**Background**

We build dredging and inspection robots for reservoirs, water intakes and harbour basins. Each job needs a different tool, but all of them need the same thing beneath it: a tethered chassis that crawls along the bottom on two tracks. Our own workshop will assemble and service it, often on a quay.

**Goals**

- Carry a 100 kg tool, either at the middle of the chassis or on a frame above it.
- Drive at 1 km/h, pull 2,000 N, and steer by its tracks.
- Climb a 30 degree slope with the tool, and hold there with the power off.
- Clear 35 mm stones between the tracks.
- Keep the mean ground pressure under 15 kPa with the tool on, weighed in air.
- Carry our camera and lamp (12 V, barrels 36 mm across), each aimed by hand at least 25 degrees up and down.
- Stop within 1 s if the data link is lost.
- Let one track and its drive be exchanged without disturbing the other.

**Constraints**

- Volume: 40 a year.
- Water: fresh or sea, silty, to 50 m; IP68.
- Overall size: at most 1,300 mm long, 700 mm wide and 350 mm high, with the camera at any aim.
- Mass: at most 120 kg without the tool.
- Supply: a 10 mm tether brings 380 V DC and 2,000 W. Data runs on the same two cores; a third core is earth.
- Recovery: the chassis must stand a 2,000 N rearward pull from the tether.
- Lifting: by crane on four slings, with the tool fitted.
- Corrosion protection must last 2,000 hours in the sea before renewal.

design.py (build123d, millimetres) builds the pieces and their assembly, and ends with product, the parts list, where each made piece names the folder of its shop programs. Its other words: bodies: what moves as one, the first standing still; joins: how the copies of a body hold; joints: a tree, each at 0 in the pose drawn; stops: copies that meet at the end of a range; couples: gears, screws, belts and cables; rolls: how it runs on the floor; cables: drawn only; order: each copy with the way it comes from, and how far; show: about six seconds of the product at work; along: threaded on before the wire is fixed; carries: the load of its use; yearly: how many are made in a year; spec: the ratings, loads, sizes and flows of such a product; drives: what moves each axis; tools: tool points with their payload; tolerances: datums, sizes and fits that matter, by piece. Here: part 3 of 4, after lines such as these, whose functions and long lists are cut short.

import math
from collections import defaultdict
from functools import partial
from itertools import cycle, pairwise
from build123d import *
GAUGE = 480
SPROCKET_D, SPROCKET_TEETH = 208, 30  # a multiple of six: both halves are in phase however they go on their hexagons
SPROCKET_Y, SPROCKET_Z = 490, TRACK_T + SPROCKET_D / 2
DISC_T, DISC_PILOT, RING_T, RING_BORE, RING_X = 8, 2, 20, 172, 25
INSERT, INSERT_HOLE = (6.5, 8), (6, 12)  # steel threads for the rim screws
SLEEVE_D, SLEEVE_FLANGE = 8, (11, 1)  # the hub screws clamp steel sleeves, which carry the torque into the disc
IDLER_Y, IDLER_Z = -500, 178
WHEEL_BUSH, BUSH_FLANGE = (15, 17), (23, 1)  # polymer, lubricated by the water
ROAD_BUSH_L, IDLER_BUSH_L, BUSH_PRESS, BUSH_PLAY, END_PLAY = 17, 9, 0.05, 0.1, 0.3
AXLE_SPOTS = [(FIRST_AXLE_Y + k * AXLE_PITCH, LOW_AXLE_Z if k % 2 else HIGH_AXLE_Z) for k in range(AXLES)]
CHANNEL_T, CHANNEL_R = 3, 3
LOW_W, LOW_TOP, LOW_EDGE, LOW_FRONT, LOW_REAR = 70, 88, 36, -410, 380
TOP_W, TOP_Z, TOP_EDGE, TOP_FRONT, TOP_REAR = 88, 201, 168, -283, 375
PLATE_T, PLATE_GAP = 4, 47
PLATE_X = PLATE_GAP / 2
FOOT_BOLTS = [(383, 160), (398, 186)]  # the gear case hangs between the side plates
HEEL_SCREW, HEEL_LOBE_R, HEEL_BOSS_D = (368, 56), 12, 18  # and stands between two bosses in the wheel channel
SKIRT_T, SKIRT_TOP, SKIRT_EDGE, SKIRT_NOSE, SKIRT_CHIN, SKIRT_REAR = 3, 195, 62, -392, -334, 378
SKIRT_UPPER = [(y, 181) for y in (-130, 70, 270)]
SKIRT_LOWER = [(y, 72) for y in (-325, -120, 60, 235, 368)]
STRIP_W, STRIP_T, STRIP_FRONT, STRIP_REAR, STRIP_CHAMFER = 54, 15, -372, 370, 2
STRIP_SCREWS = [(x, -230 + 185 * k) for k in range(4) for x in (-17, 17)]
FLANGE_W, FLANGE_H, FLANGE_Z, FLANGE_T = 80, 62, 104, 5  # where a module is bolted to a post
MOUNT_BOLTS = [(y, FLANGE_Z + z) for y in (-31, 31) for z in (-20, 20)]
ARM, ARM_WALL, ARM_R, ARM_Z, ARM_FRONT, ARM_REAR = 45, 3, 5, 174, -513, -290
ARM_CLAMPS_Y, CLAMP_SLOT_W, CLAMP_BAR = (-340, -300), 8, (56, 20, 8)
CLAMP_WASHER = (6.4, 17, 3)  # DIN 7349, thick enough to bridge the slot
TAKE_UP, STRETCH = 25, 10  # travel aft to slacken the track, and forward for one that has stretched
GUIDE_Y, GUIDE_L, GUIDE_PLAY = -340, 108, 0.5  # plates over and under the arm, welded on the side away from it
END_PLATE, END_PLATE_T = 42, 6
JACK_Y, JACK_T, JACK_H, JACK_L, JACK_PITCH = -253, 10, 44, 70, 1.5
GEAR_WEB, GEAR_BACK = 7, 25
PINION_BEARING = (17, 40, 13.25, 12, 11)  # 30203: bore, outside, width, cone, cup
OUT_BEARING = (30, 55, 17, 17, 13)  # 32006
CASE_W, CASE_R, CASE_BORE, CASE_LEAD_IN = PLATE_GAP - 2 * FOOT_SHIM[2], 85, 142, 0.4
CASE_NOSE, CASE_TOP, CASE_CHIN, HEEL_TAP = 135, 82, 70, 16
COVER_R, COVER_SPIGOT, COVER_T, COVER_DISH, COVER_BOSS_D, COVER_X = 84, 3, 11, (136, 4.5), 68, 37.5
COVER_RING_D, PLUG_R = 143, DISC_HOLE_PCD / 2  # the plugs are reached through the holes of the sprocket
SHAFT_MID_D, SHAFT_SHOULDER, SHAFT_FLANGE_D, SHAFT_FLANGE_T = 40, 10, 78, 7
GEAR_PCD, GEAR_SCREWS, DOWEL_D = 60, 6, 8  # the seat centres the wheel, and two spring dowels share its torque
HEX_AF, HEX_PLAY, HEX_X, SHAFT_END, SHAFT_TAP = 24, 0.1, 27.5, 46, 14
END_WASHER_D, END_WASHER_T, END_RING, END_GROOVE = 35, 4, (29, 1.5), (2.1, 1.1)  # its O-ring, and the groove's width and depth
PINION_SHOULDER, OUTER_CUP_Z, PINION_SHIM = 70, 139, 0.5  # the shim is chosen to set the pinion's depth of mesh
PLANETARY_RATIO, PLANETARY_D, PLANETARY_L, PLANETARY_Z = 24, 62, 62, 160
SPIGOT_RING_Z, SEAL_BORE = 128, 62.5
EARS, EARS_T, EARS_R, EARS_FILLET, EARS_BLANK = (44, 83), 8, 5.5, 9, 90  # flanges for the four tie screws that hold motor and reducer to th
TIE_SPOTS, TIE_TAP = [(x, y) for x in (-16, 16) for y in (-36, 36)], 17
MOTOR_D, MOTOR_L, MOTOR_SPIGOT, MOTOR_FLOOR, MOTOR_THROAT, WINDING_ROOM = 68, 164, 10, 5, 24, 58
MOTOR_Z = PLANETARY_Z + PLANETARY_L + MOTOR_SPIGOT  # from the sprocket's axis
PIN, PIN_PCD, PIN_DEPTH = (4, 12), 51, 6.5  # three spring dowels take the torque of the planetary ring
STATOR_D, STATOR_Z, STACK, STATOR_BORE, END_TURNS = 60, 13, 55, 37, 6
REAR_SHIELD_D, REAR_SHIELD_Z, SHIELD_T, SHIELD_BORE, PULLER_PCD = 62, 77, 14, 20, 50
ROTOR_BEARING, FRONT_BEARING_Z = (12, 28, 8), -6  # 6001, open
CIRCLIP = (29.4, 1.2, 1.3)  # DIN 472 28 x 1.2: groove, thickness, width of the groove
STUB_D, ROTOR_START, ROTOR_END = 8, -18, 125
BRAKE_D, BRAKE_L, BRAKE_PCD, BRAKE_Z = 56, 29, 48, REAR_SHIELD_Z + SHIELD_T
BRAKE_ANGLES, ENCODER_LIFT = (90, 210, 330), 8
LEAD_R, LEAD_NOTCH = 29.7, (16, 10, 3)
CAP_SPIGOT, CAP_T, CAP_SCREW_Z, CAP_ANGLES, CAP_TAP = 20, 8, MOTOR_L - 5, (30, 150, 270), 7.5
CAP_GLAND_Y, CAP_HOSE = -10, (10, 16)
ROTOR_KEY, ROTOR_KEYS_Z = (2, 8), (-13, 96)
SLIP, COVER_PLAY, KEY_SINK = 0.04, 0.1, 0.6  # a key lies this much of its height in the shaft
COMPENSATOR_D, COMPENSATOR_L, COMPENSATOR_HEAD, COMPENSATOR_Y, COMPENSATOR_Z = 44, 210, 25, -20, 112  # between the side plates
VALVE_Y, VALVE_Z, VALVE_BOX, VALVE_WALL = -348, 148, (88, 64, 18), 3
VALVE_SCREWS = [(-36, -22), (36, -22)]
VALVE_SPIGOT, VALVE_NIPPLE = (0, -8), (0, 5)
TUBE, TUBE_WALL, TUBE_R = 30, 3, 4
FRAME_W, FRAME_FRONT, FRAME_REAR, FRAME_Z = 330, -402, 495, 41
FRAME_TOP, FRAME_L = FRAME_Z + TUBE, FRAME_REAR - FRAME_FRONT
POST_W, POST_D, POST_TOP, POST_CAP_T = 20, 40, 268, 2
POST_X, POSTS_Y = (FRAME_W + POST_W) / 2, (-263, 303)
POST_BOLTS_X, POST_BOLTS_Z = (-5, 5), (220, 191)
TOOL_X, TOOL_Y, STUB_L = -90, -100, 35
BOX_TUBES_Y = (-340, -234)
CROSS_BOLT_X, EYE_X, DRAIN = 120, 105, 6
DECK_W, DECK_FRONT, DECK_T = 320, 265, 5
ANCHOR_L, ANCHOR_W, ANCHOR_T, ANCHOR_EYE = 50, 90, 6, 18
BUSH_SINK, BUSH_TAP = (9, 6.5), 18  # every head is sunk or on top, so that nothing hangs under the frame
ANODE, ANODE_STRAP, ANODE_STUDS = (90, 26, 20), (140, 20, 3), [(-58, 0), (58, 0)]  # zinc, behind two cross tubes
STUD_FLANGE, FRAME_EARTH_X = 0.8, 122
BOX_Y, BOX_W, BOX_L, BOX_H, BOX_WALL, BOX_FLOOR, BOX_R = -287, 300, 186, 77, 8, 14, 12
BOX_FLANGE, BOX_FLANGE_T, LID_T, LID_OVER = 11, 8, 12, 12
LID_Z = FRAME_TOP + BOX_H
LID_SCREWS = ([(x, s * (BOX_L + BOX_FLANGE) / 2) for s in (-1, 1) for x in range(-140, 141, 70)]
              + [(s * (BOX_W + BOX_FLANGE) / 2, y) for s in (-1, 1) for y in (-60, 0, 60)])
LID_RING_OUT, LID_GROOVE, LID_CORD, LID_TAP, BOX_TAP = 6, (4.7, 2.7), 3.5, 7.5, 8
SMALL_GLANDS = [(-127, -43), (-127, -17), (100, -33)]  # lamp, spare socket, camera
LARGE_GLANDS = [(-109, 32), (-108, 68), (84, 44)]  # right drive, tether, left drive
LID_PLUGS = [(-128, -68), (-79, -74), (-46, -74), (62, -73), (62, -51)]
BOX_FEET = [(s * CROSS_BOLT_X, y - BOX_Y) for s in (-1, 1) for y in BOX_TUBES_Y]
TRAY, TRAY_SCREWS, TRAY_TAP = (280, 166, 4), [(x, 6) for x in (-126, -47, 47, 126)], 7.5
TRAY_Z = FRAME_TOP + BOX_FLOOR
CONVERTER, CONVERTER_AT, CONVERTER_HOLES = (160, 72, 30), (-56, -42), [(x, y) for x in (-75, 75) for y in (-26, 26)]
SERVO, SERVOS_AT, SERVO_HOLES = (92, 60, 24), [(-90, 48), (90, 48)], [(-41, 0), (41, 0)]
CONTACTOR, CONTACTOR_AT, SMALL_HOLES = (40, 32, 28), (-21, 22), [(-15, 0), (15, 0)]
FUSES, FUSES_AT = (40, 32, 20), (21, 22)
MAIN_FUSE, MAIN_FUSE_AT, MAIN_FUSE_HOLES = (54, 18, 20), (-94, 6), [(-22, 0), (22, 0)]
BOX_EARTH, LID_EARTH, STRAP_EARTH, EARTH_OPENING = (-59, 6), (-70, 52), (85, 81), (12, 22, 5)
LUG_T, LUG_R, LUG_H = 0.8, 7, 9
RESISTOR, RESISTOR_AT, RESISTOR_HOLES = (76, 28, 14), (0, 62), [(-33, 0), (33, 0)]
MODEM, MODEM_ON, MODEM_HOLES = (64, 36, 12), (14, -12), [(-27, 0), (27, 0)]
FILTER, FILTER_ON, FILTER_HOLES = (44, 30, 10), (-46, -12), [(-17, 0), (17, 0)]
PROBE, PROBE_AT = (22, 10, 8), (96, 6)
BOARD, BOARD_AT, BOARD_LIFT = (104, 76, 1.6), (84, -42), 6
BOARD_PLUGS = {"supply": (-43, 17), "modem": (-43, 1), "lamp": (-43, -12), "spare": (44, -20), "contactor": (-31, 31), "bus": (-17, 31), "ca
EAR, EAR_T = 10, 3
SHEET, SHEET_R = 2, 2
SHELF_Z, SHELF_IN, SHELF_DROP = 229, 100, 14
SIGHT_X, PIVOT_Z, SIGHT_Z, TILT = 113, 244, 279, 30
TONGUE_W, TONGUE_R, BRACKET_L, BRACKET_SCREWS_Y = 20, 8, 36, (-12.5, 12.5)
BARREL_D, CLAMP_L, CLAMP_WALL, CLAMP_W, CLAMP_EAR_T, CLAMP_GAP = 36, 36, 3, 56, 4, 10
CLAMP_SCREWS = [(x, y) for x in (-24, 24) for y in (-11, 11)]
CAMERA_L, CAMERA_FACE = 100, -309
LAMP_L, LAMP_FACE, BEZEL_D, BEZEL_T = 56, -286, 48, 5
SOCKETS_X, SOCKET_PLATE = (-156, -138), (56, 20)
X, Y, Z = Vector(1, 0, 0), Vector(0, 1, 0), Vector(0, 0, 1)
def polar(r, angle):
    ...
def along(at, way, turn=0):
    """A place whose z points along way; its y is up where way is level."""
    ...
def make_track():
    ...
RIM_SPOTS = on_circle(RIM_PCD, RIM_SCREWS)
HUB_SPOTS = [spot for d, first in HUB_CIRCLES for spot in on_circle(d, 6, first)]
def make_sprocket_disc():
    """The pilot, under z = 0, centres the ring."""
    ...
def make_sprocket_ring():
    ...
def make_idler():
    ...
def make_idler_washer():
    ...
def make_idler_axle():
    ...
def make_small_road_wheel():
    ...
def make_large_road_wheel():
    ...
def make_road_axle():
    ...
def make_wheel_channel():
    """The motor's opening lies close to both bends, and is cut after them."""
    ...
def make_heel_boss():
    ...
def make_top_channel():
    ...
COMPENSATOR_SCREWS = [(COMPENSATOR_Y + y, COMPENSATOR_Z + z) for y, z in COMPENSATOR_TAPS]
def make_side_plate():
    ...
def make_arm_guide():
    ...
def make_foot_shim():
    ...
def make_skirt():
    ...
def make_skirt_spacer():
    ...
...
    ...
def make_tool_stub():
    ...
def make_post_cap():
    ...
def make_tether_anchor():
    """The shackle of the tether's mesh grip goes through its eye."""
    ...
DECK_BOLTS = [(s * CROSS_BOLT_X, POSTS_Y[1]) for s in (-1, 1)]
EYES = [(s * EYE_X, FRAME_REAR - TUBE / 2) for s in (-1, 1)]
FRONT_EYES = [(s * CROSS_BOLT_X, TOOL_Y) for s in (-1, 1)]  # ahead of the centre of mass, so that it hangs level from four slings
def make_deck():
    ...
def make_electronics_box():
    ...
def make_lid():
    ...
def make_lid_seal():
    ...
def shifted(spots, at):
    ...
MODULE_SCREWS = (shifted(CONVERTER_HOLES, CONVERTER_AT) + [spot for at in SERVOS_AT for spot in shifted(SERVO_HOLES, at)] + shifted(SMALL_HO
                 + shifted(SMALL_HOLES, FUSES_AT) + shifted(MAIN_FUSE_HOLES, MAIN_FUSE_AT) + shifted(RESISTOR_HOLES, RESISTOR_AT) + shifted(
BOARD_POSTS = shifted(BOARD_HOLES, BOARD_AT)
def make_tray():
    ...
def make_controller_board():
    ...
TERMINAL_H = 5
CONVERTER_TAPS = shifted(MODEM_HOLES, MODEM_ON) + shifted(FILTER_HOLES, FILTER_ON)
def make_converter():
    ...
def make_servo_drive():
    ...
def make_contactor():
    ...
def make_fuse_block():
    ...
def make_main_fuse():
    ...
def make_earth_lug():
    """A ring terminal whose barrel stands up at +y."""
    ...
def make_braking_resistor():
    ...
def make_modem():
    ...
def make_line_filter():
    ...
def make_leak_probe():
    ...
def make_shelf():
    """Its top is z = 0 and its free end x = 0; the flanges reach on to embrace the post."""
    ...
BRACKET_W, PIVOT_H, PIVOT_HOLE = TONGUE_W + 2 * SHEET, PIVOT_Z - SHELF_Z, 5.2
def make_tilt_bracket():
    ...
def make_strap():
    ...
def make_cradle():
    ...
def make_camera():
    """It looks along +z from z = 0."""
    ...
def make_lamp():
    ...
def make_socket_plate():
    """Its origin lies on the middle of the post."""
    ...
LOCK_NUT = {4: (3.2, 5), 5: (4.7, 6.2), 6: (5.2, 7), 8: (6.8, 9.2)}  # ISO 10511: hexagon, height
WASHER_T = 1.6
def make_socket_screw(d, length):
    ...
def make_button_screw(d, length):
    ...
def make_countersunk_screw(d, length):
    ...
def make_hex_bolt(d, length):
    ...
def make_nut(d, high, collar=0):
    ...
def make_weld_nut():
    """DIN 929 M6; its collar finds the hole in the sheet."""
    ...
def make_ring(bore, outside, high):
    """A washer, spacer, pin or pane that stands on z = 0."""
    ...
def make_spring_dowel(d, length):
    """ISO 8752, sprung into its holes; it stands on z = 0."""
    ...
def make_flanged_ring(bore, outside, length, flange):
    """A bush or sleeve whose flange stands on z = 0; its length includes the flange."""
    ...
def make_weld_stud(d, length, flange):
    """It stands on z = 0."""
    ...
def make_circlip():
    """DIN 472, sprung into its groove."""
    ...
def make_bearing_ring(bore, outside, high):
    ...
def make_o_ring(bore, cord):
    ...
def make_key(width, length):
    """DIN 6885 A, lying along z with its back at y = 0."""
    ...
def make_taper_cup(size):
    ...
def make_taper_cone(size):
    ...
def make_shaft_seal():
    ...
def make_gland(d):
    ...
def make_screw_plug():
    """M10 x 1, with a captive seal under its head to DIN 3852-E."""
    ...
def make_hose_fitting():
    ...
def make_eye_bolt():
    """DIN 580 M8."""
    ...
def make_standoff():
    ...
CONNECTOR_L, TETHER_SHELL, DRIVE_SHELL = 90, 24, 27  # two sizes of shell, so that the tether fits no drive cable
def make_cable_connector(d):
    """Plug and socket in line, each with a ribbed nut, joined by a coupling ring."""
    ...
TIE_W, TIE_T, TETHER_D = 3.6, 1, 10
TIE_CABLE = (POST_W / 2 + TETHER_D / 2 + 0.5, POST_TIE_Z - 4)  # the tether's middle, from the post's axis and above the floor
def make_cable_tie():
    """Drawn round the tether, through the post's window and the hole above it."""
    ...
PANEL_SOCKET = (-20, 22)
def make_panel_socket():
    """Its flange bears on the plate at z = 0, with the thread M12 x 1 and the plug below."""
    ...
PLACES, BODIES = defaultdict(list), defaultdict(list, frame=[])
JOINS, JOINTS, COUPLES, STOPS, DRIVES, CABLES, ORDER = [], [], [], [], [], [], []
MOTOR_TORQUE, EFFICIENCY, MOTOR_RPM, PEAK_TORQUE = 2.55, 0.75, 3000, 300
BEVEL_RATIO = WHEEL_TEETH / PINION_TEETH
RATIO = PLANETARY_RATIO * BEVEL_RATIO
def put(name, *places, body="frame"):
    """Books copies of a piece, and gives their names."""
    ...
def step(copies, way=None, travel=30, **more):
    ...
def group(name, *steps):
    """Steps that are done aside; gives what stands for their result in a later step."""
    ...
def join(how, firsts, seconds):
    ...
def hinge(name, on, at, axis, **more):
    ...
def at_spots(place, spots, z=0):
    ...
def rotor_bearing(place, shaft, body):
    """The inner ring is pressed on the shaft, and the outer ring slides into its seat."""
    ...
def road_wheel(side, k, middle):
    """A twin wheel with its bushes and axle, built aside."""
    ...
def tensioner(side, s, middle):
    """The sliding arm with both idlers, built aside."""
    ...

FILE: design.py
def gearbox(side, centre, angle):
    """Gear case with the pinion in its housing, the output shaft and both covers: the steps."""
    output, body = f"{side} sprocket", f"{side} pinion"
    line, on_shaft = along(centre, -Y), along(centre, X, angle)
    at = lambda z: line * Pos(0, 0, z)
    housing, pinion = put("Reducer housing", line), put("Bevel pinion", line, body=body)
    seats = [at(INNER_CUP_Z) * Rot(180, 0, 0), at(OUTER_CUP_Z)]
    cups, cones = put("Pinion bearing cup", *seats), put("Pinion bearing cone", *seats, body=body)
    join("press", cones, pinion)
    join("press", cups[1:], housing)
    sleeve = group(f"{side} reducer housing", step(housing), step(cups[1:], -Y, 100), step(put("Spigot O-ring", at(SPIGOT_RING_Z)), Y, 50), step(put("Pinion shim", at(CASE_NOSE)), Y, 60))
    pinion_set = group(body, step(pinion), step(cones[:1], -Y, 115), step(cups[:1], -Y, 115), step(sleeve, -Y, 100), step(cones[1:], -Y, 100),
                       step(put("Pinion nut", at(PINION_NUT_Z), body=body), -Y, 85))
    shaft, wheel = put("Output shaft", on_shaft, body=output), put("Bevel wheel", on_shaft, body=output)
    dowels = put("Dowel", *at_spots(on_shaft, DOWEL_SPOTS, -SHAFT_SHOULDER), body=output)
    screws = put("Wheel screw", *at_spots(on_shaft, GEAR_SCREW_SPOTS, FLANGE_BACK), body=output)
    seats = [along(centre + way * CUP_X, -way) for way in (-X, X)]
    out_cones = put("Output bearing cone", *seats, body=output)
    join("press", dowels + out_cones, shaft)
    join("press", dowels, wheel)
    shaft_set = group(f"{side} output", step(shaft), step(wheel, -X, 50), step(dowels, X), step(screws, X), step(out_cones[:1], -X, 50), step(out_cones[1:], X, 50))
    steps = [step(put("Gear case", along(centre, X))), step(pinion_set, -Y, 100), step(shaft_set, -X, 80)]
    for way, seat in zip((-X, X), seats):
        face = along(centre, way, 90 + 90 * way.X)
        cover, cup, seal = put("Bearing cover", face), put("Output bearing cup", seat), put("Shaft seal", along(centre + way * COVER_X, -way))
        join("press", cup + seal, cover)
        ring = put("Cover O-ring", face * Pos(0, 0, COVER_FACE + COVER_GROOVE_DEPTH / 2))
        steps += [step(group(f"{side} cover {way.X:+.0f}", step(cover), step(put("Setting ring", face * Pos(0, 0, CUP_X)), -way), step(cup, -way), step(seal, way), step(ring, -way)), way, 50),
                  step(put("Cover screw", *at_spots(face, COVER_SPOTS, COVER_OUT)), way), step(put("Screw plug", face * Pos(0, -PLUG_R, COVER_OUT)), way)]
    hinge(output, "frame", centre, X)
    hinge(body, "frame", centre, -Y)
    COUPLES.append({"follows": body, "drive": output, "ratio": BEVEL_RATIO, "between": pinion + wheel, "unit": True})
    return steps


def motor(side, centre):
    """Motor, brake and encoder in their tube, with the planetary set on its nose: the steps that add them to the gear case."""
    body, nose = f"{side} rotor", along(centre - Y * MOTOR_Z, -Y)
    at = lambda z: nose * Pos(0, 0, z)
    housing, rear, stator = put("Motor housing", nose), put("Rear shield", at(REAR_SHIELD_Z)), put("Stator", at(STATOR_Z))
    shaft, rotor, magnet = put("Rotor shaft", nose, body=body), put("Rotor", at(STATOR_Z), body=body), put("Encoder magnet", at(ROTOR_END - MAGNET[1]), body=body)
    keys = put("Rotor key", *[at(z) * Pos(0, STUB_D / 2 - KEY_SINK * ROTOR_KEY[0]) for z in ROTOR_KEYS_Z], body=body)
    # The front bearing locates the rotor, between a shoulder and a circlip; the balls of the rear one take the wave washer's push.
    first, second = [rotor_bearing(at(z), shaft, body) for z in (FRONT_BEARING_Z, REAR_SHIELD_Z)]
    pins = put("Planetary dowel", *at_spots(nose, PIN_SPOTS, -MOTOR_SPIGOT - PIN[1] / 2))
    join("press", rear + pins, housing)
    join("press", keys, shaft)
    join("glue", stator, housing)
    join("glue", rotor + magnet, shaft)
    rotor_set = group(body, step(shaft), step(rotor, -Y, 130), step(second, -Y, 60), step(keys, Z, 10), step(magnet, -Y))
    brake = put("Brake body", at(BRAKE_Z)) + put("Brake disc", at(BRAKE_Z), body=body)
    board_z = BRAKE_Z + BRAKE_L + ENCODER_LIFT
    cap = group(f"{side} tail", step(put("Tail cap", nose)), step(put("Cap O-ring", at(CAP_RING_Z)), Y, 15), step(put("Gland M20", at(CAP_FACE) * Pos(0, CAP_GLAND_Y)), -Y),
                step(put("Hose fitting", *at_spots(nose, HOSE_SPOTS, CAP_FACE)), -Y))
    stack = [stator, rotor_set, put("Wave washer", at(REAR_SHIELD_Z + ROTOR_BEARING[2])), rear, brake, put("Encoder spacer", *at_spots(nose, BRAKE_SPOTS, BRAKE_Z + BRAKE_L)),
             put("Encoder board", at(board_z)), put("Brake screw", *at_spots(nose, BRAKE_SPOTS, board_z + 1.6)), cap]
    from_tail = [step(copies, -Y, MOTOR_L + 25) for copies in stack]
    screws = [step(put("Cap screw", nose * place), Plane(nose * place).z_dir, 15) for place in CAP_SCREW_PLACES]
    planetary = along(centre - Y * PLANETARY_Z, -Y)
    ring, carrier, sun = put("Planetary ring", planetary), put("Planetary carrier", planetary, body=f"{side} pinion"), put("Planetary sun", planetary, body=body)
    join("press", pins, ring)
    built = group(f"{side} motor", step(housing), step(pins, Y), *from_tail[:4], step(first, Y), step(put("Circlip", at(FRONT_BEARING_Z - CIRCLIP[1])), Y), *from_tail[4:], *screws,
                  step(put("Cap O-ring", at(MOTOR_RING_Z)), Y), step(sun, Y), step(ring + carrier, Y, 40))
    hinge(body, "frame", nose.position, -Y)
    COUPLES.append({"follows": body, "drive": f"{side} pinion", "ratio": PLANETARY_RATIO, "between": sun + carrier, "unit": True})
    DRIVES.append({"joint": f"{side} sprocket", "by": stator + rotor, "rated": int(MOTOR_TORQUE * RATIO * EFFICIENCY), "peak": PEAK_TORQUE, "speed": 6 * MOTOR_RPM / RATIO, "brake": True})
    return [step(built, -Y, 80), step(put("Tie screw", *at_spots(nose, TIE_SPOTS, EARS_T)), -Y, 130)]


def sprocket_half(side, centre, way, angle):
    body, face = f"{side} sprocket", along(centre, way, angle if way.X > 0 else 180 - angle)
    seam, out = RING_X + RING_T, RING_X + RING_T + DISC_T
    ring, disc = put("Sprocket ring", face * Pos(0, 0, RING_X), body=body), put("Sprocket disc", face * Pos(0, 0, seam), body=body)
    sleeves = put("Hub sleeve", *at_spots(face, HUB_SPOTS, out), body=body)
    join("press", sleeves, disc)
    rim = group(f"{body} ring {way.X:+.0f}", step(ring), step(put("Rim insert", *at_spots(face, RIM_SPOTS, seam - INSERT[1]), body=body), way, 12))
    half = group(f"{body} {way.X:+.0f}", step(disc), step(sleeves, way, 15), step(rim, -way), step(put("Hub", face, body=body), -way),
                 step(put("Rim screw", *at_spots(face, RIM_SPOTS, out), body=body), way), step(put("Hub screw", *at_spots(face, HUB_SPOTS, out + SLEEVE_FLANGE[1]), body=body), way))
    end = lambda name, z: put(name, face * Pos(0, 0, SHAFT_END + z), body=body)
    washer = group(f"{body} end {way.X:+.0f}", step(end("End washer", 0)), step(end("End O-ring", END_GROOVE[1] / 2), -way, 10))
    return [step(half, way, 50), step(washer, way), step(end("Bonded seal", END_WASHER_T), way), step(end("End screw", END_WASHER_T + 1), way)], ring + disc


def side_frame(side, s, middle):
    """The TIG-welded frame of a track module."""
    low, top = put("Wheel channel", Location(middle)), put("Top channel", Location(middle))
    plates = put("Side plate", *[along(middle + X * x, X) for x in (s * (PLATE_X + PLATE_T / 2) - PLATE_T / 2, -s * (PLATE_X + PLATE_T / 2) - PLATE_T / 2)])
    block = put("Jack block", along(middle + Vector(0, JACK_Y, ARM_Z), Y))
    bars = put("Mount bar", *[along((s * BAR_X, y, 0), X * s) for y in POSTS_Y])
    guides = put("Arm guide", *[Location(middle + Vector(0, GUIDE_Y, ARM_Z + z)) for z in (-ARM / 2 - GUIDE_PLAY - PLATE_T, ARM / 2 + GUIDE_PLAY)])
    low_nuts, top_nuts = [put("Weld nut", *[along(middle + Vector(s * (width / 2 - CHANNEL_T), y, z), -X * s) for y, z in spots]) for width, spots in ((LOW_W, SKIRT_LOWER), (TOP_W, SKIRT_UPPER))]
    strip_nuts = put("Weld nut", *[along(middle + Vector(x, y, TOP_Z - CHANNEL_T), -Z, 30) for x, y in STRIP_SCREWS])
    bosses = put("Heel boss", *[along(middle + way * CASE_W / 2 + Vector(0, *HEEL_SCREW), way) for way in (-X, X)])
    join("weld", low_nuts + bosses, low)
    join("weld", top_nuts + strip_nuts, top)
    join("weld", plates, low + top + block + guides)
    join("weld", bars, low + top)
    roof = group(f"{side} top channel", step(top), step(top_nuts, -X * s, 10), step(strip_nuts, -Z, 10))
    return group(f"{side} side frame", step(low), step(low_nuts, -X * s, 10), step(bosses, Y), step(plates, Z), step(block, Z, 60), step(guides, -Y, 120), step(roof, Z, 50), step(bars, -X * s)), plates[0]


def track_module(side, s):
    middle, out = X * s * GAUGE / 2, X * s
    centre, angle = middle + Vector(0, SPROCKET_Y, SPROCKET_Z), s * 360 / SPROCKET_TEETH
    on_side = lambda way, x, spots: [along(middle + way * x + Vector(0, y, z), way) for y, z in spots]
    frame, outer_plate = side_frame(side, s, middle)
    steps, wheels = [step(frame)], {}
    for k, spot in enumerate(AXLE_SPOTS):
        built, wheels[f"{side} road wheel {k + 1}"] = road_wheel(side, k, middle)
        steps.append(step(built, -Z, 90))
    washered = AXLE_SPOTS[2::2]
    for way in (-X, X):
        steps += [step(put("Axle washer", *on_side(way, LOW_W / 2, washered)), way, 10),
                  step(put("Axle bolt", *on_side(way, LOW_W / 2 + WASHER_T, washered), *on_side(way, LOW_W / 2, [spot for spot in AXLE_SPOTS if spot not in washered])), way, 18)]
    compensator = along(middle + Vector(s * (PLATE_GAP - COMPENSATOR_D) / 2, COMPENSATOR_Y, COMPENSATOR_Z), Y)
    steps += [step(group(f"{side} compensator", step(put("Compensator", compensator)), step(put("Hose fitting", compensator), Y)), -Y, 410),
              step(put("Compensator screw", *on_side(out, PLATE_X + PLATE_T, COMPENSATOR_SCREWS)), out)]
    # The jack screw pushes the arm forward between its guides, and two screws clamp the arm to the outer plate.
    jack, slide, line = f"{side} jack", f"{side} tensioner", middle + Z * ARM_Z
    jack_set = group(jack, step(put("Jack screw", along(line + Y * (ARM_REAR + END_PLATE_T + JACK_L), Y), body=jack)), step(put("Jack nut", along(line + Y * (JACK_Y + JACK_T), Y), body=jack), -Y, 60))
    built, arm, idlers = tensioner(side, s, middle)
    clamps = [(y, ARM_Z) for y in ARM_CLAMPS_Y]
    washers = put("Clamp washer", *on_side(out, PLATE_X + PLATE_T, clamps), body=slide)
    screws = put("Clamp screw", *on_side(out, PLATE_X + PLATE_T + CLAMP_WASHER[2], clamps), body=slide)
    steps += [step(jack_set, Y, 50), step(built, -Y, 130), step(washers, out), step(screws, out)]
    backed_off = -360 * TAKE_UP / JACK_PITCH
    JOINTS.append({"name": jack, "type": "screw", "on": "frame", "moves": jack, "at": tuple(line), "axis": tuple(-Y), "pitch": JACK_PITCH, "range": [backed_off, 0]})
    JOINTS.append({"name": slide, "type": "slide", "on": "frame", "moves": slide, "at": tuple(line + Y * IDLER_Y), "axis": tuple(Y), "range": [0, TAKE_UP], "after": {jack: backed_off}, "holds_by": arm + [outer_plate]})
    shims = put("Foot shim", along(middle - X * PLATE_X, X), along(middle + X * CASE_W / 2, X))
    drive = group(f"{side} drive", *gearbox(side, centre, angle), *motor(side, centre), step(shims[:1], -X, 10), step(shims[1:], X, 10))
    steps += [step(drive, Y, 360), *[step(put("Heel screw", *on_side(way, LOW_W / 2, [HEEL_SCREW])), way) for way in (out, -out)],
              *[step(put("Washer M8", *on_side(way, PLATE_X + PLATE_T, FOOT_BOLTS)), way, 10) for way in (out, -out)],
              step(put("Foot bolt", *on_side(out, PLATE_X + PLATE_T + WASHER_T, FOOT_BOLTS)), out, 75), step(put("Lock nut M8", *on_side(-out, PLATE_X + PLATE_T + WASHER_T, FOOT_BOLTS)), -out, 15)]
    toothed = []
    for way in (-out, out):
        more, half = sprocket_half(side, centre, way, angle)
        steps += more
        toothed += half
    valve = along(middle - out * (PLATE_X + PLATE_T) + Vector(0, VALVE_Y, VALVE_Z), -out)
    steps += [step(put("Wear strip", Location(middle + Z * TOP_Z)), Z), step(put("Strip screw", *at_spots(Location(middle), STRIP_SCREWS, TOP_Z + STRIP_T - STRIP_SINK)), Z),
              step(put("Filling valve", valve), -out), step(put("Valve cover", valve), -out, 40), step(put("Valve screw", *at_spots(valve, VALVE_SCREWS, VALVE_BOX[2] - 2)), -out)]
    track = put("Track", Location(middle))
    # The travel is listed up to where a new track is taut; slot and jack go on by STRETCH
    STOPS.extend([{"joint": slide, "at": 0, "between": idlers[f"{side} outer idler"] + track}, {"joint": slide, "at": TAKE_UP, "between": [screws[1], outer_plate]}])
    COUPLES.extend({"follows": name, "drive": f"{side} sprocket", "between": wheel + [driver], "belt": track[0]}
                   for (name, wheel), driver in zip((idlers | wheels).items(), cycle(toothed[::-1])))
    steps += [step(track, in_place="wound"), step(put("Skirt spacer", *on_side(out, LOW_W / 2, SKIRT_LOWER)), out),
              step(put("Skirt", along(middle + X * (s * (TOP_W + SKIRT_T) / 2 - SKIRT_T / 2), X)), out),
              step(put("Short skirt screw", *on_side(out, TOP_W / 2 + SKIRT_T, SKIRT_UPPER)) + put("Long skirt screw", *on_side(out, TOP_W / 2 + SKIRT_T, SKIRT_LOWER)), out)]
    bolts = put("Mount screw", *[along((s * (BAR_X - FLANGE_T), post + y, z), -out) for post in POSTS_Y for y, z in MOUNT_BOLTS])
    return [step(group(f"{side} module", *steps), out, 60), step(bolts, -out, 40)]


ANODE_PLACES = [along((0, y + TUBE / 2, FRAME_Z + TUBE / 2), Y) for y in (BOX_TUBES_Y[1], POSTS_Y[1])]
FRAME_EARTH = along((FRAME_EARTH_X, BOX_TUBES_Y[1] + TUBE / 2, FRAME_Z + TUBE / 2), Y, 180)


def centre_frame():
    """TIG-welded, pickled and passivated."""
    z, middle = FRAME_Z + TUBE / 2, (FRAME_FRONT + FRAME_REAR) / 2
    rails = put("Side rail", *[Location((s * (FRAME_W - TUBE) / 2, middle, z), (0, 0, -90 * s)) for s in (1, -1)])
    front, rear = put("Front tube", Location((0, FRAME_FRONT + TUBE / 2, z), (0, 0, 180))), put("Rear tube", Location((0, FRAME_REAR - TUBE / 2, z)))
    cross_y = (*BOX_TUBES_Y, TOOL_Y, POSTS_Y[1])
    cross = put("Cross tube", *[Location((0, y, z)) for y in cross_y])
    bushes = [put("Tube bush", *[Location((s * CROSS_BOLT_X, y, FRAME_Z)) for s in (-1, 1)]) for y in BOX_TUBES_Y]
    bushes += [put("Eye bush", *[along((x, y, FRAME_TOP), -Z) for x, y in spots]) for spots in (FRONT_EYES, DECK_BOLTS, EYES)]
    posts = [put("Post", *[Location((s * POST_X, y, 0), (0, 0, 90 + 90 * s)) for y in POSTS_Y]) for s in (1, -1)]
    flanges = [put("Post flange", *[along((s * (BAR_X - FLANGE_T), y, 0), X * s) for y in POSTS_Y]) for s in (1, -1)]
    tool, stub = put("Tool post", Location((TOOL_X, TOOL_Y, 0))), put("Tool stub", Location((TOOL_X, POSTS_Y[1], FRAME_TOP)))
    caps = put("Post cap", *[Location((x, y, POST_TOP)) for x, y in [(s * POST_X, y) for s in (1, -1) for y in POSTS_Y] + [(TOOL_X, TOOL_Y)]])
    anchor = put("Tether anchor", Location((0, FRAME_REAR, z - ANCHOR_T / 2)))
    studs = [put("Anode stud", *at_spots(place, ANODE_STUDS)) for place in ANODE_PLACES] + [put("Earth stud", FRAME_EARTH)]
    join("weld", rails, front + rear + cross)
    for pair, tube in zip(posts + bushes + studs, rails + cross + rear + [cross[1], cross[3], cross[1]]):
        join("weld", pair, [tube])
    for first, second in [*zip(caps, posts[0] + posts[1] + tool), *zip(flanges[0] + flanges[1], posts[0] + posts[1]), *zip(tool + stub + anchor, cross[2:] + rear)]:
        join("weld", [first], [second])
    return [step(rails[:1]), step(front + rear + cross, -X, 40), step(rails[1:], -X, 40), step(sum(bushes, []), Z, 35), step(posts[0], X), step(posts[1], -X),
            step(flanges[0], X), step(flanges[1], -X), step(tool + stub, Z), step(caps, Z), step(anchor, Y), step(sum(studs, []), Y, 20)]

def anodes():
    """They keep the aluminium box and the crevices of the stainless steel from pitting; 0.6 kg of zinc lasts some 3000 hours in the sea."""
    on_studs = lambda name, z: step(put(name, *[spot for place in ANODE_PLACES for spot in at_spots(place, ANODE_STUDS, z)]), Y, 20)
    return [step(put("Anode", *ANODE_PLACES), Y, 20), on_studs("Washer M6", ANODE_STRAP[2]), on_studs("Lock nut M6", ANODE_STRAP[2] + WASHER_T),
            step(put("Earth lug", FRAME_EARTH * Pos(0, 0, STUD_FLANGE)), Y, 15), step(put("Lock nut M4", FRAME_EARTH * Pos(0, 0, STUD_FLANGE + LUG_T)), Y, 15)]


def deck():
    top = FRAME_TOP + DECK_T
    return [step(put("Deck", Location((0, 0, FRAME_TOP))), Z, 45), step(put("Deck screw", *at_spots(Location(), DECK_BOLTS, top)), Z),
            step(put("Eye bolt", *at_spots(Location(), EYES, top), *at_spots(Location(), FRONT_EYES, FRAME_TOP)), Z)]


def earth_stud(place, way, lugs):
    """A screw of its own, whose toothed washer bites through the anodising."""
    stack = [put("Toothed washer", place), *[put("Earth lug", place * Pos(0, 0, (k + 1) * LUG_T) * Rot(0, 0, 180 * k)) for k in range(lugs)]]
    return [step(copy, way, 80) for copy in [*stack, put("Earth screw", place * Pos(0, 0, len(stack) * LUG_T))]]


def electronics():
    box, tray, lid = [Location((0, BOX_Y, z)) for z in (FRAME_TOP, TRAY_Z + TRAY[2], LID_Z + LID_T)]
    on_converter = tray * Pos(*CONVERTER_AT, CONVERTER[2])
    modules = (put("Converter", tray * Pos(*CONVERTER_AT)) + put("Servo drive", *at_spots(tray, SERVOS_AT)) + put("Contactor", tray * Pos(*CONTACTOR_AT))
               + put("Fuse block", tray * Pos(*FUSES_AT)) + put("Main fuse", tray * Pos(*MAIN_FUSE_AT))
               + put("Braking resistor", tray * Pos(*RESISTOR_AT)) + put("Leak probe", tray * Pos(*PROBE_AT)))
    filled = group("tray", step(put("Tray", tray * Pos(0, 0, -TRAY[2]))), step(modules, Z), step(put("Module screw", *at_spots(tray, MODULE_SCREWS, EAR_T)), Z, 45),
                   step(put("Modem", on_converter * Pos(*MODEM_ON)) + put("Line filter", on_converter * Pos(*FILTER_ON)), Z),
                   step(put("Module screw", *at_spots(on_converter, CONVERTER_TAPS, EAR_T)), Z), step(put("Standoff", *at_spots(tray, BOARD_POSTS)), Z),
                   step(put("Controller board", tray * Pos(*BOARD_AT, BOARD_LIFT)), Z), step(put("Module screw", *at_spots(tray, BOARD_POSTS, BOARD_LIFT + BOARD[2])), Z))
    top = group("lid", step(put("Lid", lid * Pos(0, 0, -LID_T))), step(put("Gland M12", *at_spots(lid, SMALL_GLANDS)) + put("Gland M20", *at_spots(lid, LARGE_GLANDS)), Z),
                step(put("Screw plug", *at_spots(lid, LID_PLUGS)), Z), *earth_stud(lid * along((*LID_EARTH, -LID_T), -Z), -Z, 1))
    under = lambda spots, z: [along((x, BOX_Y + y, z), -Z) for x, y in spots]
    closed = group("box", step(put("Electronics box", box)), step(filled, Z, 90), step(put("Tray screw", *at_spots(tray, TRAY_SCREWS)), Z, 80), *earth_stud(box * Pos(*BOX_EARTH, BOX_FLOOR), Z, 2),
                   step(put("Lid seal", box * Pos(0, 0, BOX_H - LID_GROOVE[1] / 2)), Z), step(top, Z), step(put("Lid screw", *under(LID_SCREWS, LID_Z - BOX_FLANGE_T)), -Z, 20),
                   *earth_stud(box * along((*STRAP_EARTH, 0), -Z, 180), -Z, 1))
    return [step(closed, Z, 220), step(put("Box bolt", *under(BOX_FEET, FRAME_Z + BUSH_SINK[1])), -Z, 45)]


def post_bolts(s, z, front, rear):
    """Two bolts through a front post and the sheet on its faces."""
    ends = lambda y, way: [along((s * POST_X + x, POSTS_Y[0] + y, z), way) for x in POST_BOLTS_X]
    return [step(put("Post screw", *ends(-POST_D / 2 - front, -Y)), -Y, 55), step(put("Lock nut M4", *ends(POST_D / 2 + rear, Y)), Y, 15)]


def sight(name, s, face):
    """Camera or lamp in its clamp, on a bracket and a shelf."""
    body, foot = f"{name.lower()} tilt", Vector(s * SIGHT_X, POSTS_Y[0], SHELF_Z)
    pivot, middle = foot + Z * PIVOT_H, Location(foot + Z * (SIGHT_Z - SHELF_Z))
    bracket, cradle, strap = put("Tilt bracket", Location(foot)), put("Cradle", middle, body=body), put("Strap", middle, body=body)
    looking = along((foot.X, face, SIGHT_Z), -Y)
    barrel = put(name, looking, body=body)
    glass = put(f"{name} glass", looking * Pos(0, 0, -4 if name == "Camera" else -3), body=body)
    ear = CLAMP_GAP / 2 + CLAMP_EAR_T
    head = group(name.lower(), step(cradle), step(barrel + glass, Z), step(strap, Z), step(put("Strap screw", *at_spots(middle, CLAMP_SCREWS, ear), body=body), Z),
                 step(put("Lock nut M4", *[middle * along((x, y, -ear), -Z) for x, y in CLAMP_SCREWS], body=body), -Z, 15))
    hinge(body, "frame", pivot, X, range=[-TILT, TILT], holds_by=bracket + cradle)
    STOPS.extend({"joint": body, "at": end, "between": cradle + bracket} for end in (-TILT, TILT))
    return [step(put("Shelf", Location((s * SHELF_IN, foot.Y, SHELF_Z), (0, 0, 90 - 90 * s))), -X * s), *post_bolts(s, POST_BOLTS_Z[0], SHEET, SHEET), step(bracket, Z),
            step(put("Bracket screw", *[Location(foot + Vector(0, y, SHEET)) for y in BRACKET_SCREWS_Y]), Z),
            step(put("Lock nut M4", *[along(foot + Vector(0, y, -SHEET), -Z) for y in BRACKET_SCREWS_Y]), -Z, 15), step(head, Z),
            step(put("Pivot screw", along(pivot - X * s * BRACKET_W / 2, -X * s)), -X * s, 35), step(put("Lock nut M5", along(pivot + X * s * BRACKET_W / 2, X * s)), X * s, 12)]


def sockets():
    y, z = POSTS_Y[0] + POST_D / 2, POST_BOLTS_Z[1]
    plate = group("sockets", step(put("Socket plate", along((-POST_X, y + SHEET, z), -Y))), step(put("Panel socket", *[along((x, y, z), -Y) for x in SOCKETS_X]), -Y),
                  step(put("Panel nut", *[along((x, y + SHEET, z), Y) for x in SOCKETS_X]), Y))
    return [step(plate, Y, 40), *post_bolts(-1, z, 0, SHEET)]


# ================================================================ cables
BLACK, RED, GREY, BLUE, EARTH = "black rubber", "red plastic", "grey plastic", "blue plastic", "#9acd32 plastic"
BEND = 3.3  # least radius, in diameters
TRAY_TOP = TRAY_Z + TRAY[2]
UNDER_GLAND = LID_Z + 4


def cable(d, *corners, r=0, finish=BLACK, ends_on="frame"):
    """A cable along straight runs, with a bend of radius r at each corner."""
    corners, r = [Vector(corner) for corner in corners], max(r, BEND * d)
    ways = [(b - a).normalized() for a, b in pairwise(corners)]
    points = [(corners[0], ways[0])]
    for corner, (before, after) in zip(corners[1:], pairwise(ways)):
        half = math.radians(before.get_angle(after) / 2)
        run, middle = r * math.tan(half), corner + (after - before).normalized() * r * (1 / math.cos(half) - 1)
        points += [(corner - before * run, before), (middle, (before + after).normalized()), (corner + after * run, after)]
    CABLES.append({"d": d, "finish": finish, "through": [["frame", tuple(at), tuple(way)] for at, way in points] + [[ends_on, tuple(corners[-1]), tuple(ways[-1])]]})


def connector(name, body, start, towards):
    """An in-line connector that begins at start and hangs on its cable; gives its copy and a point so far along it."""
    start, way = Vector(start), (Vector(towards) - Vector(start)).normalized()
    hinge(body, "frame", start, way, slack=True)
    return put(name, along(start + way * CONNECTOR_L / 2, way), body=body), lambda run: start + way * run


def gland(spot, z=UNDER_GLAND):
    return Vector(spot[0], BOX_Y + spot[1], z)


def outside_cables():
    """Tether, drive, lamp and camera cables, the oil hoses and the frame's earth strap; gives the steps for their fittings."""
    (lamp, spare, camera), (right, tether, left) = SMALL_GLANDS, LARGE_GLANDS
    tie, tied = put("Cable tie", Location((-POST_X, POSTS_Y[1], 0))), Vector(TIE_CABLE[0] - POST_X, POSTS_Y[1], TIE_CABLE[1])
    join("tie", tie, ["Post-4"])
    plugs, on_plug = connector("Tether connector", "tether plug", (-135, 402, 238), (-135, 487, 205))
    cable(TETHER_D, gland(tether), gland(tether, 217), (-130, -143, 217), (-155, 32, 218), (-158, 153, 228), tied - Y * 20, tied + Y * 20, on_plug(-40), on_plug(CONNECTOR_L - 2), r=35, ends_on="tether plug")
    for body, s, spot in (("right drive plug", -1, right), ("left drive plug", 1, left)):
        plug, on_plug = connector("Cable connector", body, (s * 148, -108, 190), (s * 156, -22, 165))
        plugs += plug
        tail = Vector(s * GAUGE / 2, SPROCKET_Y - MOTOR_Z - CAP_FACE, SPROCKET_Z)
        cable(10, gland(spot), gland(spot, 215), (s * 135, -205, 210), on_plug(-40), on_plug(CONNECTOR_L / 2), ends_on=body)
        cable(10, tail + Vector(0, 10, CAP_GLAND_Y), tail + Vector(0, -52, CAP_GLAND_Y), on_plug(CONNECTOR_L + 35), on_plug(CONNECTOR_L / 2), r=33, ends_on=body)
        filling, feeding = [tail + Vector(way * CAP_HOSE[0], -3, CAP_HOSE[1]) for way in (-s, s)]
        spigot = Vector(tail.X - s * (PLATE_X - 2), VALVE_Y + VALVE_SPIGOT[0], VALVE_Z + VALVE_SPIGOT[1])
        port = Vector(tail.X + s * (PLATE_GAP - COMPENSATOR_D) / 2, COMPENSATOR_Y + 3, COMPENSATOR_Z)
        cable(6, spigot, (tail.X, spigot.Y, spigot.Z), (tail.X, -10, spigot.Z), filling - Y * 30, filling, finish="clear")
        cable(6, port, port + Y * 27, feeding - Y * 27, feeding, finish="clear")
    box_lug, frame_lug = gland((STRAP_EARTH[0], STRAP_EARTH[1] + LUG_R), FRAME_TOP - LUG_T - LUG_H), (FRAME_EARTH * Pos(0, LUG_R, STUD_FLANGE + LUG_H)).position
    cable(2.5, box_lug, (box_lug.X, box_lug.Y, frame_lug.Z), (frame_lug.X, box_lug.Y, frame_lug.Z), frame_lug, finish=EARTH)
    sockets = [Vector(x, POSTS_Y[0] + POST_D / 2, POST_BOLTS_Z[1]) for x in SOCKETS_X]
    cable(5, gland(lamp), gland(lamp, 205), sockets[0] - Y * 40, sockets[0] - Y * PANEL_SOCKET[1])
    cable(5, gland(spare), gland(spare, 197), sockets[1] - Y * 27, sockets[1] - Y * PANEL_SOCKET[1])
    lamp_end, camera_end = Vector(-SIGHT_X, LAMP_FACE + LAMP_L + 6, SIGHT_Z), Vector(SIGHT_X, CAMERA_FACE + CAMERA_L + 8, SIGHT_Z)
    cable(5, sockets[0] - Y * PANEL_SOCKET[0], sockets[0] + Y * 64, (-156, -180, 232), lamp_end + Y * 28, lamp_end, r=20, ends_on="lamp tilt")
    cable(6, gland(camera), gland(camera, 206), (148, -268, 204), (154, -205, 190), (122, -140, 160), (SIGHT_X, -65, 155), (SIGHT_X, -60, 205), camera_end + Y * 55, camera_end, r=28, ends_on="camera tilt")
    return [step(plugs, in_place="threaded"), step(tie, in_place="tied")]


def motor_leads():
    """Three phases, thermistor, brake and encoder, from their parts to the drive cable, which is potted in its gland."""
    for s in (1, -1):
        nose = along((s * GAUGE / 2, SPROCKET_Y - MOTOR_Z, SPROCKET_Z), -Y)
        inside, end = lambda *corners: [(nose * Pos(corner)).position for corner in corners], CAP_FACE - 10
        brake_end, cap = BRAKE_Z + BRAKE_L, MOTOR_L - CAP_SPIGOT
        for d, finish, angle in ((1.5, GREY, -98), (2.6, RED, -93.5), (2.6, BLUE, -88), (2.6, BLACK, -82.5)):
            near, far, x = polar(LEAD_R - 1.5, angle), polar(LEAD_R, angle), polar(LEAD_R, angle)[0]
            cable(d, *inside((*near, STATOR_Z + STACK), (*near, REAR_SHIELD_Z + 2), (*far, BRAKE_Z - 2), (*far, brake_end + 6), (x, CAP_GLAND_Y - 2, cap - 1), (x, CAP_GLAND_Y - 2, end)), finish=finish)
        cable(2, *inside((11, -22, brake_end), (11, -22, brake_end + 10), (3, CAP_GLAND_Y + 1, cap - 2), (3, CAP_GLAND_Y + 1, end)), finish=BLUE)
        cable(2, *inside((0, 5.5, brake_end + ENCODER_LIFT + 3.6), (0, CAP_GLAND_Y + 3, brake_end + ENCODER_LIFT + 3.6), (0, CAP_GLAND_Y + 3, end)), finish=GREY)


def box_wiring():
    """Every lead from the lid lies in a loop: the lid lifts 180 mm, and their keyed plugs are pulled under it."""
    def terminal(at, size, x, y, lift=TERMINAL_H):
        return Vector(at[0] + x, BOX_Y + at[1] + y, TRAY_TOP + size[2] + lift)

    def wire(d, finish, high, start, *rest):
        """Up from a terminal, across at that height by any further spots, and on to another terminal or a gland."""
        cable(d, start, (start.X, start.Y, high), *[gland(spot, high) for spot in rest[:-1]], (rest[-1].X, rest[-1].Y, high), rest[-1], finish=finish)

    converter, contactor, fuses, resistor = [partial(terminal, *where) for where in ((CONVERTER_AT, CONVERTER), (CONTACTOR_AT, CONTACTOR), (FUSES_AT, FUSES), (RESISTOR_AT, RESISTOR))]
    right, left = [partial(terminal, at, SERVO) for at in SERVOS_AT]
    modem, chokes = [partial(terminal, at, size, lift=CONVERTER[2] + TERMINAL_H) for at, size in zip(shifted([MODEM_ON, FILTER_ON], CONVERTER_AT), (MODEM, FILTER))]
    board = {name: terminal(BOARD_AT, BOARD, *spot, BOARD_LIFT) for name, spot in BOARD_PLUGS.items()}
    lamp, spare, camera, right_drive, tether, left_drive = [gland(spot) for spot in SMALL_GLANDS + LARGE_GLANDS]
    main_fuse = partial(terminal, MAIN_FUSE_AT, MAIN_FUSE)
    first_lug, second_lug = [gland((BOX_EARTH[0], BOX_EARTH[1] + s * LUG_R), TRAY_Z + LUG_H + k * LUG_T) for k, s in ((1, 1), (2, -1))]
    wire(2.5, RED, 140, main_fuse(-10, 0), (-80, -38), (-38, -24), tether + Vector(-2, 1))
    wire(2.5, RED, 143, main_fuse(10, 0), chokes(7, -9))
    wire(2.5, BLACK, 143, chokes(-7, -9), (-80, -74), (-26, -64), tether + Vector(-1, -2.5))
    wire(2.5, RED, 143, converter(-42, 28), chokes(4, 9))
    wire(2.5, BLACK, 143, converter(-52, 28), chokes(-6, 9))
    wire(2, GREY, 145, modem(-16, 11), chokes(0, -9))
    wire(2.5, EARTH, 142, first_lug, (-8, -6), (2, 50), tether + Vector(2.5, 1))
    wire(2.5, EARTH, 127, second_lug, (-130, -38), (-138, 20), gland((LID_EARTH[0], LID_EARTH[1] - LUG_R), LID_Z - LUG_T - LUG_H))
    wire(4, RED, 138, converter(56, 28), contactor(-5, -9))
    wire(4, RED, 136, contactor(5, 9), fuses(0, 9))
    wire(4, RED, 132, fuses(-5, -9), (-21, 22), right(28, -22))
    wire(4, RED, 132, fuses(5, -9), left(-28, -22))
    wire(4, BLACK, 138, converter(24, 28), (-42, 19), right(16, -22))
    wire(4, BLACK, 144, converter(48, 28), left(-16, -22))
    wire(3, GREY, 129, right(28, 0), resistor(-18, 0))
    wire(3, GREY, 129, left(-28, 0), resistor(18, 0))
    wire(5, RED, 135, right(18, 0), (6, 80), (20, 38), right_drive + Vector(2, 0))
    wire(5, RED, 135, left(29, 0), (110, -52), (72, -36), left_drive + Vector(2, 0))
    wire(3, GREY, 137, right(-20, 22), (-126, -36), (-82, -24), right_drive + Vector(-3, 1))
    wire(3, GREY, 139, left(-9, 22), (-12, 48), (-10, 24), left_drive + Vector(-3, 1))
    wire(2, GREY, 126, right(28, 22), left(-28, 22))
    wire(2, GREY, 126, board["bus"], (40, 10), (46, 50), left(-20, 22))
    wire(3, RED, 135, converter(36, 28), (20, -28), board["supply"])
    wire(2, BLUE, 130, board["contactor"], contactor(6, -9))
    wire(2, GREY, 143, board["modem"], modem(16, 11))
    wire(2, BLUE, 138, board["lamp"], (68, -52), (70, -26), lamp)
    wire(2, BLUE, 128, board["spare"], (22, -26), (28, 40), spare)
    wire(2, BLUE, 143, board["camera"], (106, 62), (130, 68), camera + Vector(0, 1.2))
    wire(2, GREY, 145, modem(16, -11), (14, 40), (64, 44), camera + Vector(0, -1.2))
    wire(2, GREY, 108, board["probe"], terminal(PROBE_AT, PROBE, PROBE[0] / 4, 0, 0))


FINAL_STEPS = (centre_frame() + track_module("left", 1) + track_module("right", -1) + anodes() + deck() + electronics() + sockets()
               + sight("Camera", 1, CAMERA_FACE) + sight("Lamp", -1, LAMP_FACE) + outside_cables())
motor_leads()
box_wiring()


def copies(name, piece):
    return [place * piece for place in PLACES[name]]


if __name__ == "__main__":
    assembly = Compound(children=[
        *copies("Sprocket disc", make_sprocket_disc()),  # Sprocket disc
        *copies("Sprocket ring", make_sprocket_ring()),  # Sprocket ring
        *copies("Idler", make_idler()),  # Idler
        *copies("Idler washer", make_idler_washer()),  # Idler washer
        *copies("Idler axle", make_idler_axle()),  # Idler axle
        *copies("Small road wheel", make_small_road_wheel()),  # Small road wheel
        *copies("Large road wheel", make_large_road_wheel()),  # Large road wheel
        *copies("Road axle", make_road_axle()),  # Road axle
        *copies("Wheel channel", make_wheel_channel()),  # Wheel channel
        *copies("Top channel", make_top_channel()),  # Top channel
        *copies("Side plate", make_side_plate()),  # Side plate
        *copies("Arm guide", make_arm_guide()),  # Arm guide
        *copies("Foot shim", make_foot_shim()),  # Foot shim
        *copies("Skirt", make_skirt()),  # Skirt
        *copies("Skirt spacer", make_skirt_spacer()),  # Skirt spacer
        *copies("Wear strip", make_wear_strip()),  # Wear strip
        *copies("Mount bar", make_mount_bar()),  # Mount bar
        *copies("Post flange", make_post_flange()),  # Post flange
        *copies("Idler arm", make_idler_arm()),  # Idler arm
        *copies("Clamp bar", make_clamp_bar()),  # Clamp bar
        *copies("Arm end plate", make_arm_end_plate()),  # Arm end plate
        *copies("Jack block", make_jack_block()),  # Jack block
        *copies("Heel boss", make_heel_boss()),  # Heel boss
        *copies("Valve cover", make_valve_cover()),  # Valve cover
        *copies("Gear case", make_gear_case()),  # Gear case
        *copies("Bearing cover", make_bearing_cover()),  # Bearing cover
        *copies("Setting ring", make_setting_ring()),  # Setting ring
        *copies("Output shaft", make_output_shaft()),  # Output shaft
        *copies("Hub", make_hub()),  # Hub
        *copies("End washer", make_end_washer()),  # End washer
        *copies("Reducer housing", make_reducer_housing()),  # Reducer housing
        *copies("Pinion shim", make_pinion_shim()),  # Pinion shim
        *copies("Motor housing", make_motor_housing()),  # Motor housing
        *copies("Rear shield", make_rear_shield()),  # Rear shield
        *copies("Rotor shaft", make_rotor_shaft()),  # Rotor shaft
        *copies("Tail cap", make_tail_cap()),  # Tail cap
        *copies("Side rail", make_side_rail()),  # Side rail
        *copies("Front tube", make_front_tube()),  # Front tube
        *copies("Rear tube", make_rear_tube()),  # Rear tube
        *copies("Cross tube", make_cross_tube()),  # Cross tube
        *copies("Tube bush", make_tube_bush()),  # Tube bush
        *copies("Eye bush", make_eye_bush()),  # Eye bush
        *copies("Post", make_post()),  # Post
        *copies("Tool post", make_tool_post()),  # Tool post
        *copies("Tool stub", make_tool_stub()),  # Tool stub
        *copies("Post cap", make_post_cap()),  # Post cap
        *copies("Tether anchor", make_tether_anchor()),  # Tether anchor
        *copies("Deck", make_deck()),  # Deck
        *copies("Electronics box", make_electronics_box()),  # Electronics box
        *copies("Lid", make_lid()),  # Lid
        *copies("Tray", make_tray()),  # Tray
        *copies("Controller board", make_controller_board()),  # Controller board
        *copies("Shelf", make_shelf()),  # Shelf
        *copies("Tilt bracket", make_tilt_bracket()),  # Tilt bracket
        *copies("Cradle", make_cradle()),  # Cradle
        *copies("Strap", make_strap()),  # Strap
        *copies("Socket plate", make_socket_plate()),  # Socket plate
        *copies("Track", make_track()),  # Track
        *copies("Road wheel bush", make_flanged_ring(*WHEEL_BUSH, ROAD_BUSH_L, BUSH_FLANGE)),  # Road wheel bush
        *copies("Idler bush", make_flanged_ring(*WHEEL_BUSH, IDLER_BUSH_L, BUSH_FLANGE)),  # Idler bush
        *copies("Rotor bearing inner ring", make_bearing_ring(ROTOR_BEARING[0], 17.1, ROTOR_BEARING[2])),  # Rotor bearing inner ring
        *copies("Rotor bearing outer ring", make_bearing_ring(17.7, *ROTOR_BEARING[1:])),  # Rotor bearing outer ring
        *copies("Pinion bearing cup", make_taper_cup(PINION_BEARING)),  # Pinion bearing cup
        *copies("Pinion bearing cone", make_taper_cone(PINION_BEARING)),  # Pinion bearing cone
        *copies("Output bearing cup", make_taper_cup(OUT_BEARING)),  # Output bearing cup
        *copies("Output bearing cone", make_taper_cone(OUT_BEARING)),  # Output bearing cone
        *copies("Shaft seal", make_shaft_seal()),  # Shaft seal
        *copies("Cover O-ring", make_o_ring(COVER_RING_D, 2)),  # Cover O-ring
        *copies("Spigot O-ring", make_o_ring(36.5, 2)),  # Spigot O-ring
        *copies("Cap O-ring", make_o_ring(59, 2)),  # Cap O-ring
        *copies("End O-ring", make_o_ring(*END_RING)),  # End O-ring
        *copies("Lid seal", make_lid_seal()),  # Lid seal
        *copies("Bevel wheel", make_bevel_wheel()),  # Bevel wheel
        *copies("Bevel pinion", make_bevel_pinion()),  # Bevel pinion
        *copies("Pinion nut", make_pinion_nut()),  # Pinion nut
        *copies("Planetary ring", make_planetary_ring()),  # Planetary ring
        *copies("Planetary carrier", make_planetary_carrier()),  # Planetary carrier
        *copies("Planetary sun", make_planetary_sun()),  # Planetary sun
        *copies("Stator", make_stator()),  # Stator
        *copies("Rotor", make_rotor()),  # Rotor
        *copies("Wave washer", make_wave_washer()),  # Wave washer
        *copies("Brake body", make_brake_body()),  # Brake body
        *copies("Brake disc", make_brake_disc()),  # Brake disc
        *copies("Encoder board", make_encoder_board()),  # Encoder board
        *copies("Encoder magnet", make_ring(0, *MAGNET)),  # Encoder magnet
        *copies("Encoder spacer", make_ring(3.2, 6, ENCODER_LIFT)),  # Encoder spacer
        *copies("Compensator", make_compensator()),  # Compensator
        *copies("Filling valve", make_filling_valve()),  # Filling valve
        *copies("Hose fitting", make_hose_fitting()),  # Hose fitting
        *copies("Screw plug", make_screw_plug()),  # Screw plug
        *copies("Bonded seal", make_ring(8.7, 14, 1)),  # Bonded seal
        *copies("Circlip", make_circlip()),  # Circlip
        *copies("Rotor key", make_key(*ROTOR_KEY)),  # Rotor key
        *copies("Dowel", make_spring_dowel(DOWEL_D, GEAR_WEB + SHAFT_FLANGE_T)),  # Dowel
        *copies("Planetary dowel", make_spring_dowel(*PIN)),  # Planetary dowel
        *copies("Rim insert", make_ring(4, *INSERT)),  # Rim insert
        *copies("Hub sleeve", make_flanged_ring(5.3, SLEEVE_D, DISC_PILOT + DISC_T + SLEEVE_FLANGE[1], SLEEVE_FLANGE)),  # Hub sleeve
        *copies("Anode", make_anode()),  # Anode
        *copies("Anode stud", make_weld_stud(6, 16, 7.5)),  # Anode stud
        *copies("Earth stud", make_weld_stud(4, 10, 9)),  # Earth stud
        *copies("Converter", make_converter()),  # Converter
        *copies("Servo drive", make_servo_drive()),  # Servo drive
        *copies("Contactor", make_contactor()),  # Contactor
        *copies("Fuse block", make_fuse_block()),  # Fuse block
        *copies("Main fuse", make_main_fuse()),  # Main fuse
        *copies("Earth lug", make_earth_lug()),  # Earth lug
        *copies("Toothed washer", make_ring(4.3, 8, LUG_T)),  # Toothed washer
        *copies("Earth screw", make_socket_screw(4, 8)),  # Earth screw
        *copies("Braking resistor", make_braking_resistor()),  # Braking resistor
        *copies("Modem", make_modem()),  # Modem
        *copies("Line filter", make_line_filter()),  # Line filter
        *copies("Leak probe", make_leak_probe()),  # Leak probe
        *copies("Standoff", make_standoff()),  # Standoff
        *copies("Gland M12", make_gland(12)),  # Gland M12
        *copies("Gland M20", make_gland(20)),  # Gland M20
        *copies("Cable connector", make_cable_connector(DRIVE_SHELL)),  # Cable connector
        *copies("Tether connector", make_cable_connector(TETHER_SHELL)),  # Tether connector
        *copies("Cable tie", make_cable_tie()),  # Cable tie
        *copies("Panel socket", make_panel_socket()),  # Panel socket
        *copies("Panel nut", make_ring(12, 16, 2.5)),  # Panel nut
        *copies("Camera", make_camera()),  # Camera
        *copies("Camera glass", make_ring(0, 20, 2)),  # Camera glass
        *copies("Lamp", make_lamp()),  # Lamp
        *copies("Lamp glass", make_ring(0, 26, 2.5)),  # Lamp glass
        *copies("Rim screw", make_button_screw(4, 16)),  # Rim screw
        *copies("Hub screw", make_button_screw(5, 16)),  # Hub screw
        *copies("End screw", make_button_screw(8, 16)),  # End screw
        *copies("Axle bolt", make_hex_bolt(6, 16)),  # Axle bolt
        *copies("Jack screw", make_hex_bolt(10, 70)),  # Jack screw
        *copies("Clamp screw", make_socket_screw(6, 16)),  # Clamp screw
        *copies("Foot bolt", make_socket_screw(8, 70)),  # Foot bolt
        *copies("Heel screw", make_hex_bolt(10, 25)),  # Heel screw
        *copies("Compensator screw", make_socket_screw(6, 12)),  # Compensator screw
        *copies("Strip screw", make_countersunk_screw(6, 25)),  # Strip screw
        *copies("Valve screw", make_button_screw(4, 20)),  # Valve screw
        *copies("Short skirt screw", make_hex_bolt(6, 12)),  # Short skirt screw
        *copies("Long skirt screw", make_hex_bolt(6, 20)),  # Long skirt screw
        *copies("Mount screw", make_hex_bolt(8, 16)),  # Mount screw
        *copies("Cover screw", make_socket_screw(5, 20)),  # Cover screw
        *copies("Wheel screw", make_socket_screw(6, 14)),  # Wheel screw
        *copies("Tie screw", make_socket_screw(6, 120)),  # Tie screw
        *copies("Brake screw", make_socket_screw(3, 45)),  # Brake screw
        *copies("Cap screw", make_button_screw(4, 8)),  # Cap screw
        *copies("Deck screw", make_button_screw(8, 16)),  # Deck screw
        *copies("Eye bolt", make_eye_bolt()),  # Eye bolt
        *copies("Box bolt", make_socket_screw(5, 30)),  # Box bolt
        *copies("Lid screw", make_socket_screw(4, 14)),  # Lid screw
        *copies("Tray screw", make_socket_screw(4, 10)),  # Tray screw
        *copies("Module screw", make_socket_screw(3, 6)),  # Module screw
        *copies("Post screw", make_socket_screw(4, 50)),  # Post screw
        *copies("Bracket screw", make_button_screw(4, 10)),  # Bracket screw
        *copies("Strap screw", make_socket_screw(4, 25)),  # Strap screw
        *copies("Pivot screw", make_socket_screw(5, 35)),  # Pivot screw
        *copies("Idler nut", make_nut(8, 6.8)),  # Idler nut
        *copies("Jack nut", make_nut(10, 5)),  # Jack nut
        *copies("Weld nut", make_weld_nut()),  # Weld nut
        *copies("Lock nut M4", make_nut(4, *LOCK_NUT[4])),  # Lock nut M4
        *copies("Lock nut M5", make_nut(5, *LOCK_NUT[5])),  # Lock nut M5
        *copies("Lock nut M6", make_nut(6, *LOCK_NUT[6])),  # Lock nut M6
        *copies("Lock nut M8", make_nut(8, *LOCK_NUT[8])),  # Lock nut M8
        *copies("Washer M6", make_ring(6.4, 12, WASHER_T)),  # Washer M6
        *copies("Washer M8", make_ring(8.4, 16, WASHER_T)),  # Washer M8
        *copies("Axle washer", make_ring(6.4, 18, WASHER_T)),  # Axle washer
        *copies("Clamp washer", make_ring(*CLAMP_WASHER)),  # Clamp washer
    ])

STAINLESS = ("stainless steel 304", "brushed stainless steel")
POLYETHYLENE = ("HDPE", "white plastic")
WHITE_ACETAL, GREY_ACETAL, NYLON = ("acetal (POM)", "white plastic"), ("acetal (POM)", "light grey plastic"), ("PA12", "black plastic")
SEA_STEEL, SHAFT_STEEL, RING_STEEL, OILED_STEEL = ("stainless steel 316", "stainless steel"), ("alloy steel 42CrMo4", "steel"), ("stainless steel 420", "stainless steel"), ("steel C45", "steel")
CIRCUIT = ("FR4", "green")
ANODISED, PLATE_ALLOY, BARE_ALLOY = ("aluminium 6061-T6", "anodised aluminium"), ("aluminium 5052-H32", "anodised aluminium"), ("aluminium 5052-H32", "aluminium")
MOTOR = "frameless servo motor 60 x 55, 48 V, 800 W, 2.55 N m at 3000 rpm, oil-proof, with thermistor"
PLANETARY = "planetary reducer set 24:1, two stages, open, for an oil bath, 62 x 62, 50 N m, 80 peak, splined output"
BEVELS = "spiral bevel reducer set 5:1, module 3, 9 and 45 teeth, case-hardened and lapped, 300 N m"
BRAKE = "spring-applied brake with wet linings, 1 N m in oil, 24 V, bore 8, 56 x 29"
CAMERA, LAMP = "underwater network camera 36 x 100, 12 V 3 W, IP68", "underwater LED lamp 48 mm, 12 V 10 W, IP68"


def made(name, material, finish):
    return {"folder": name.lower().replace(" ", "_"), "material": material, "finish": finish}


def fastener(standard):
    return {"bought": standard, "material": "stainless steel 316", "finish": "stainless steel"}


def thread(male, d, pitch, start, end, spot=(0, 0)):
    return {"male": male, "d": d, "pitch": pitch, "from": [*spot, start], "to": [*spot, end]}
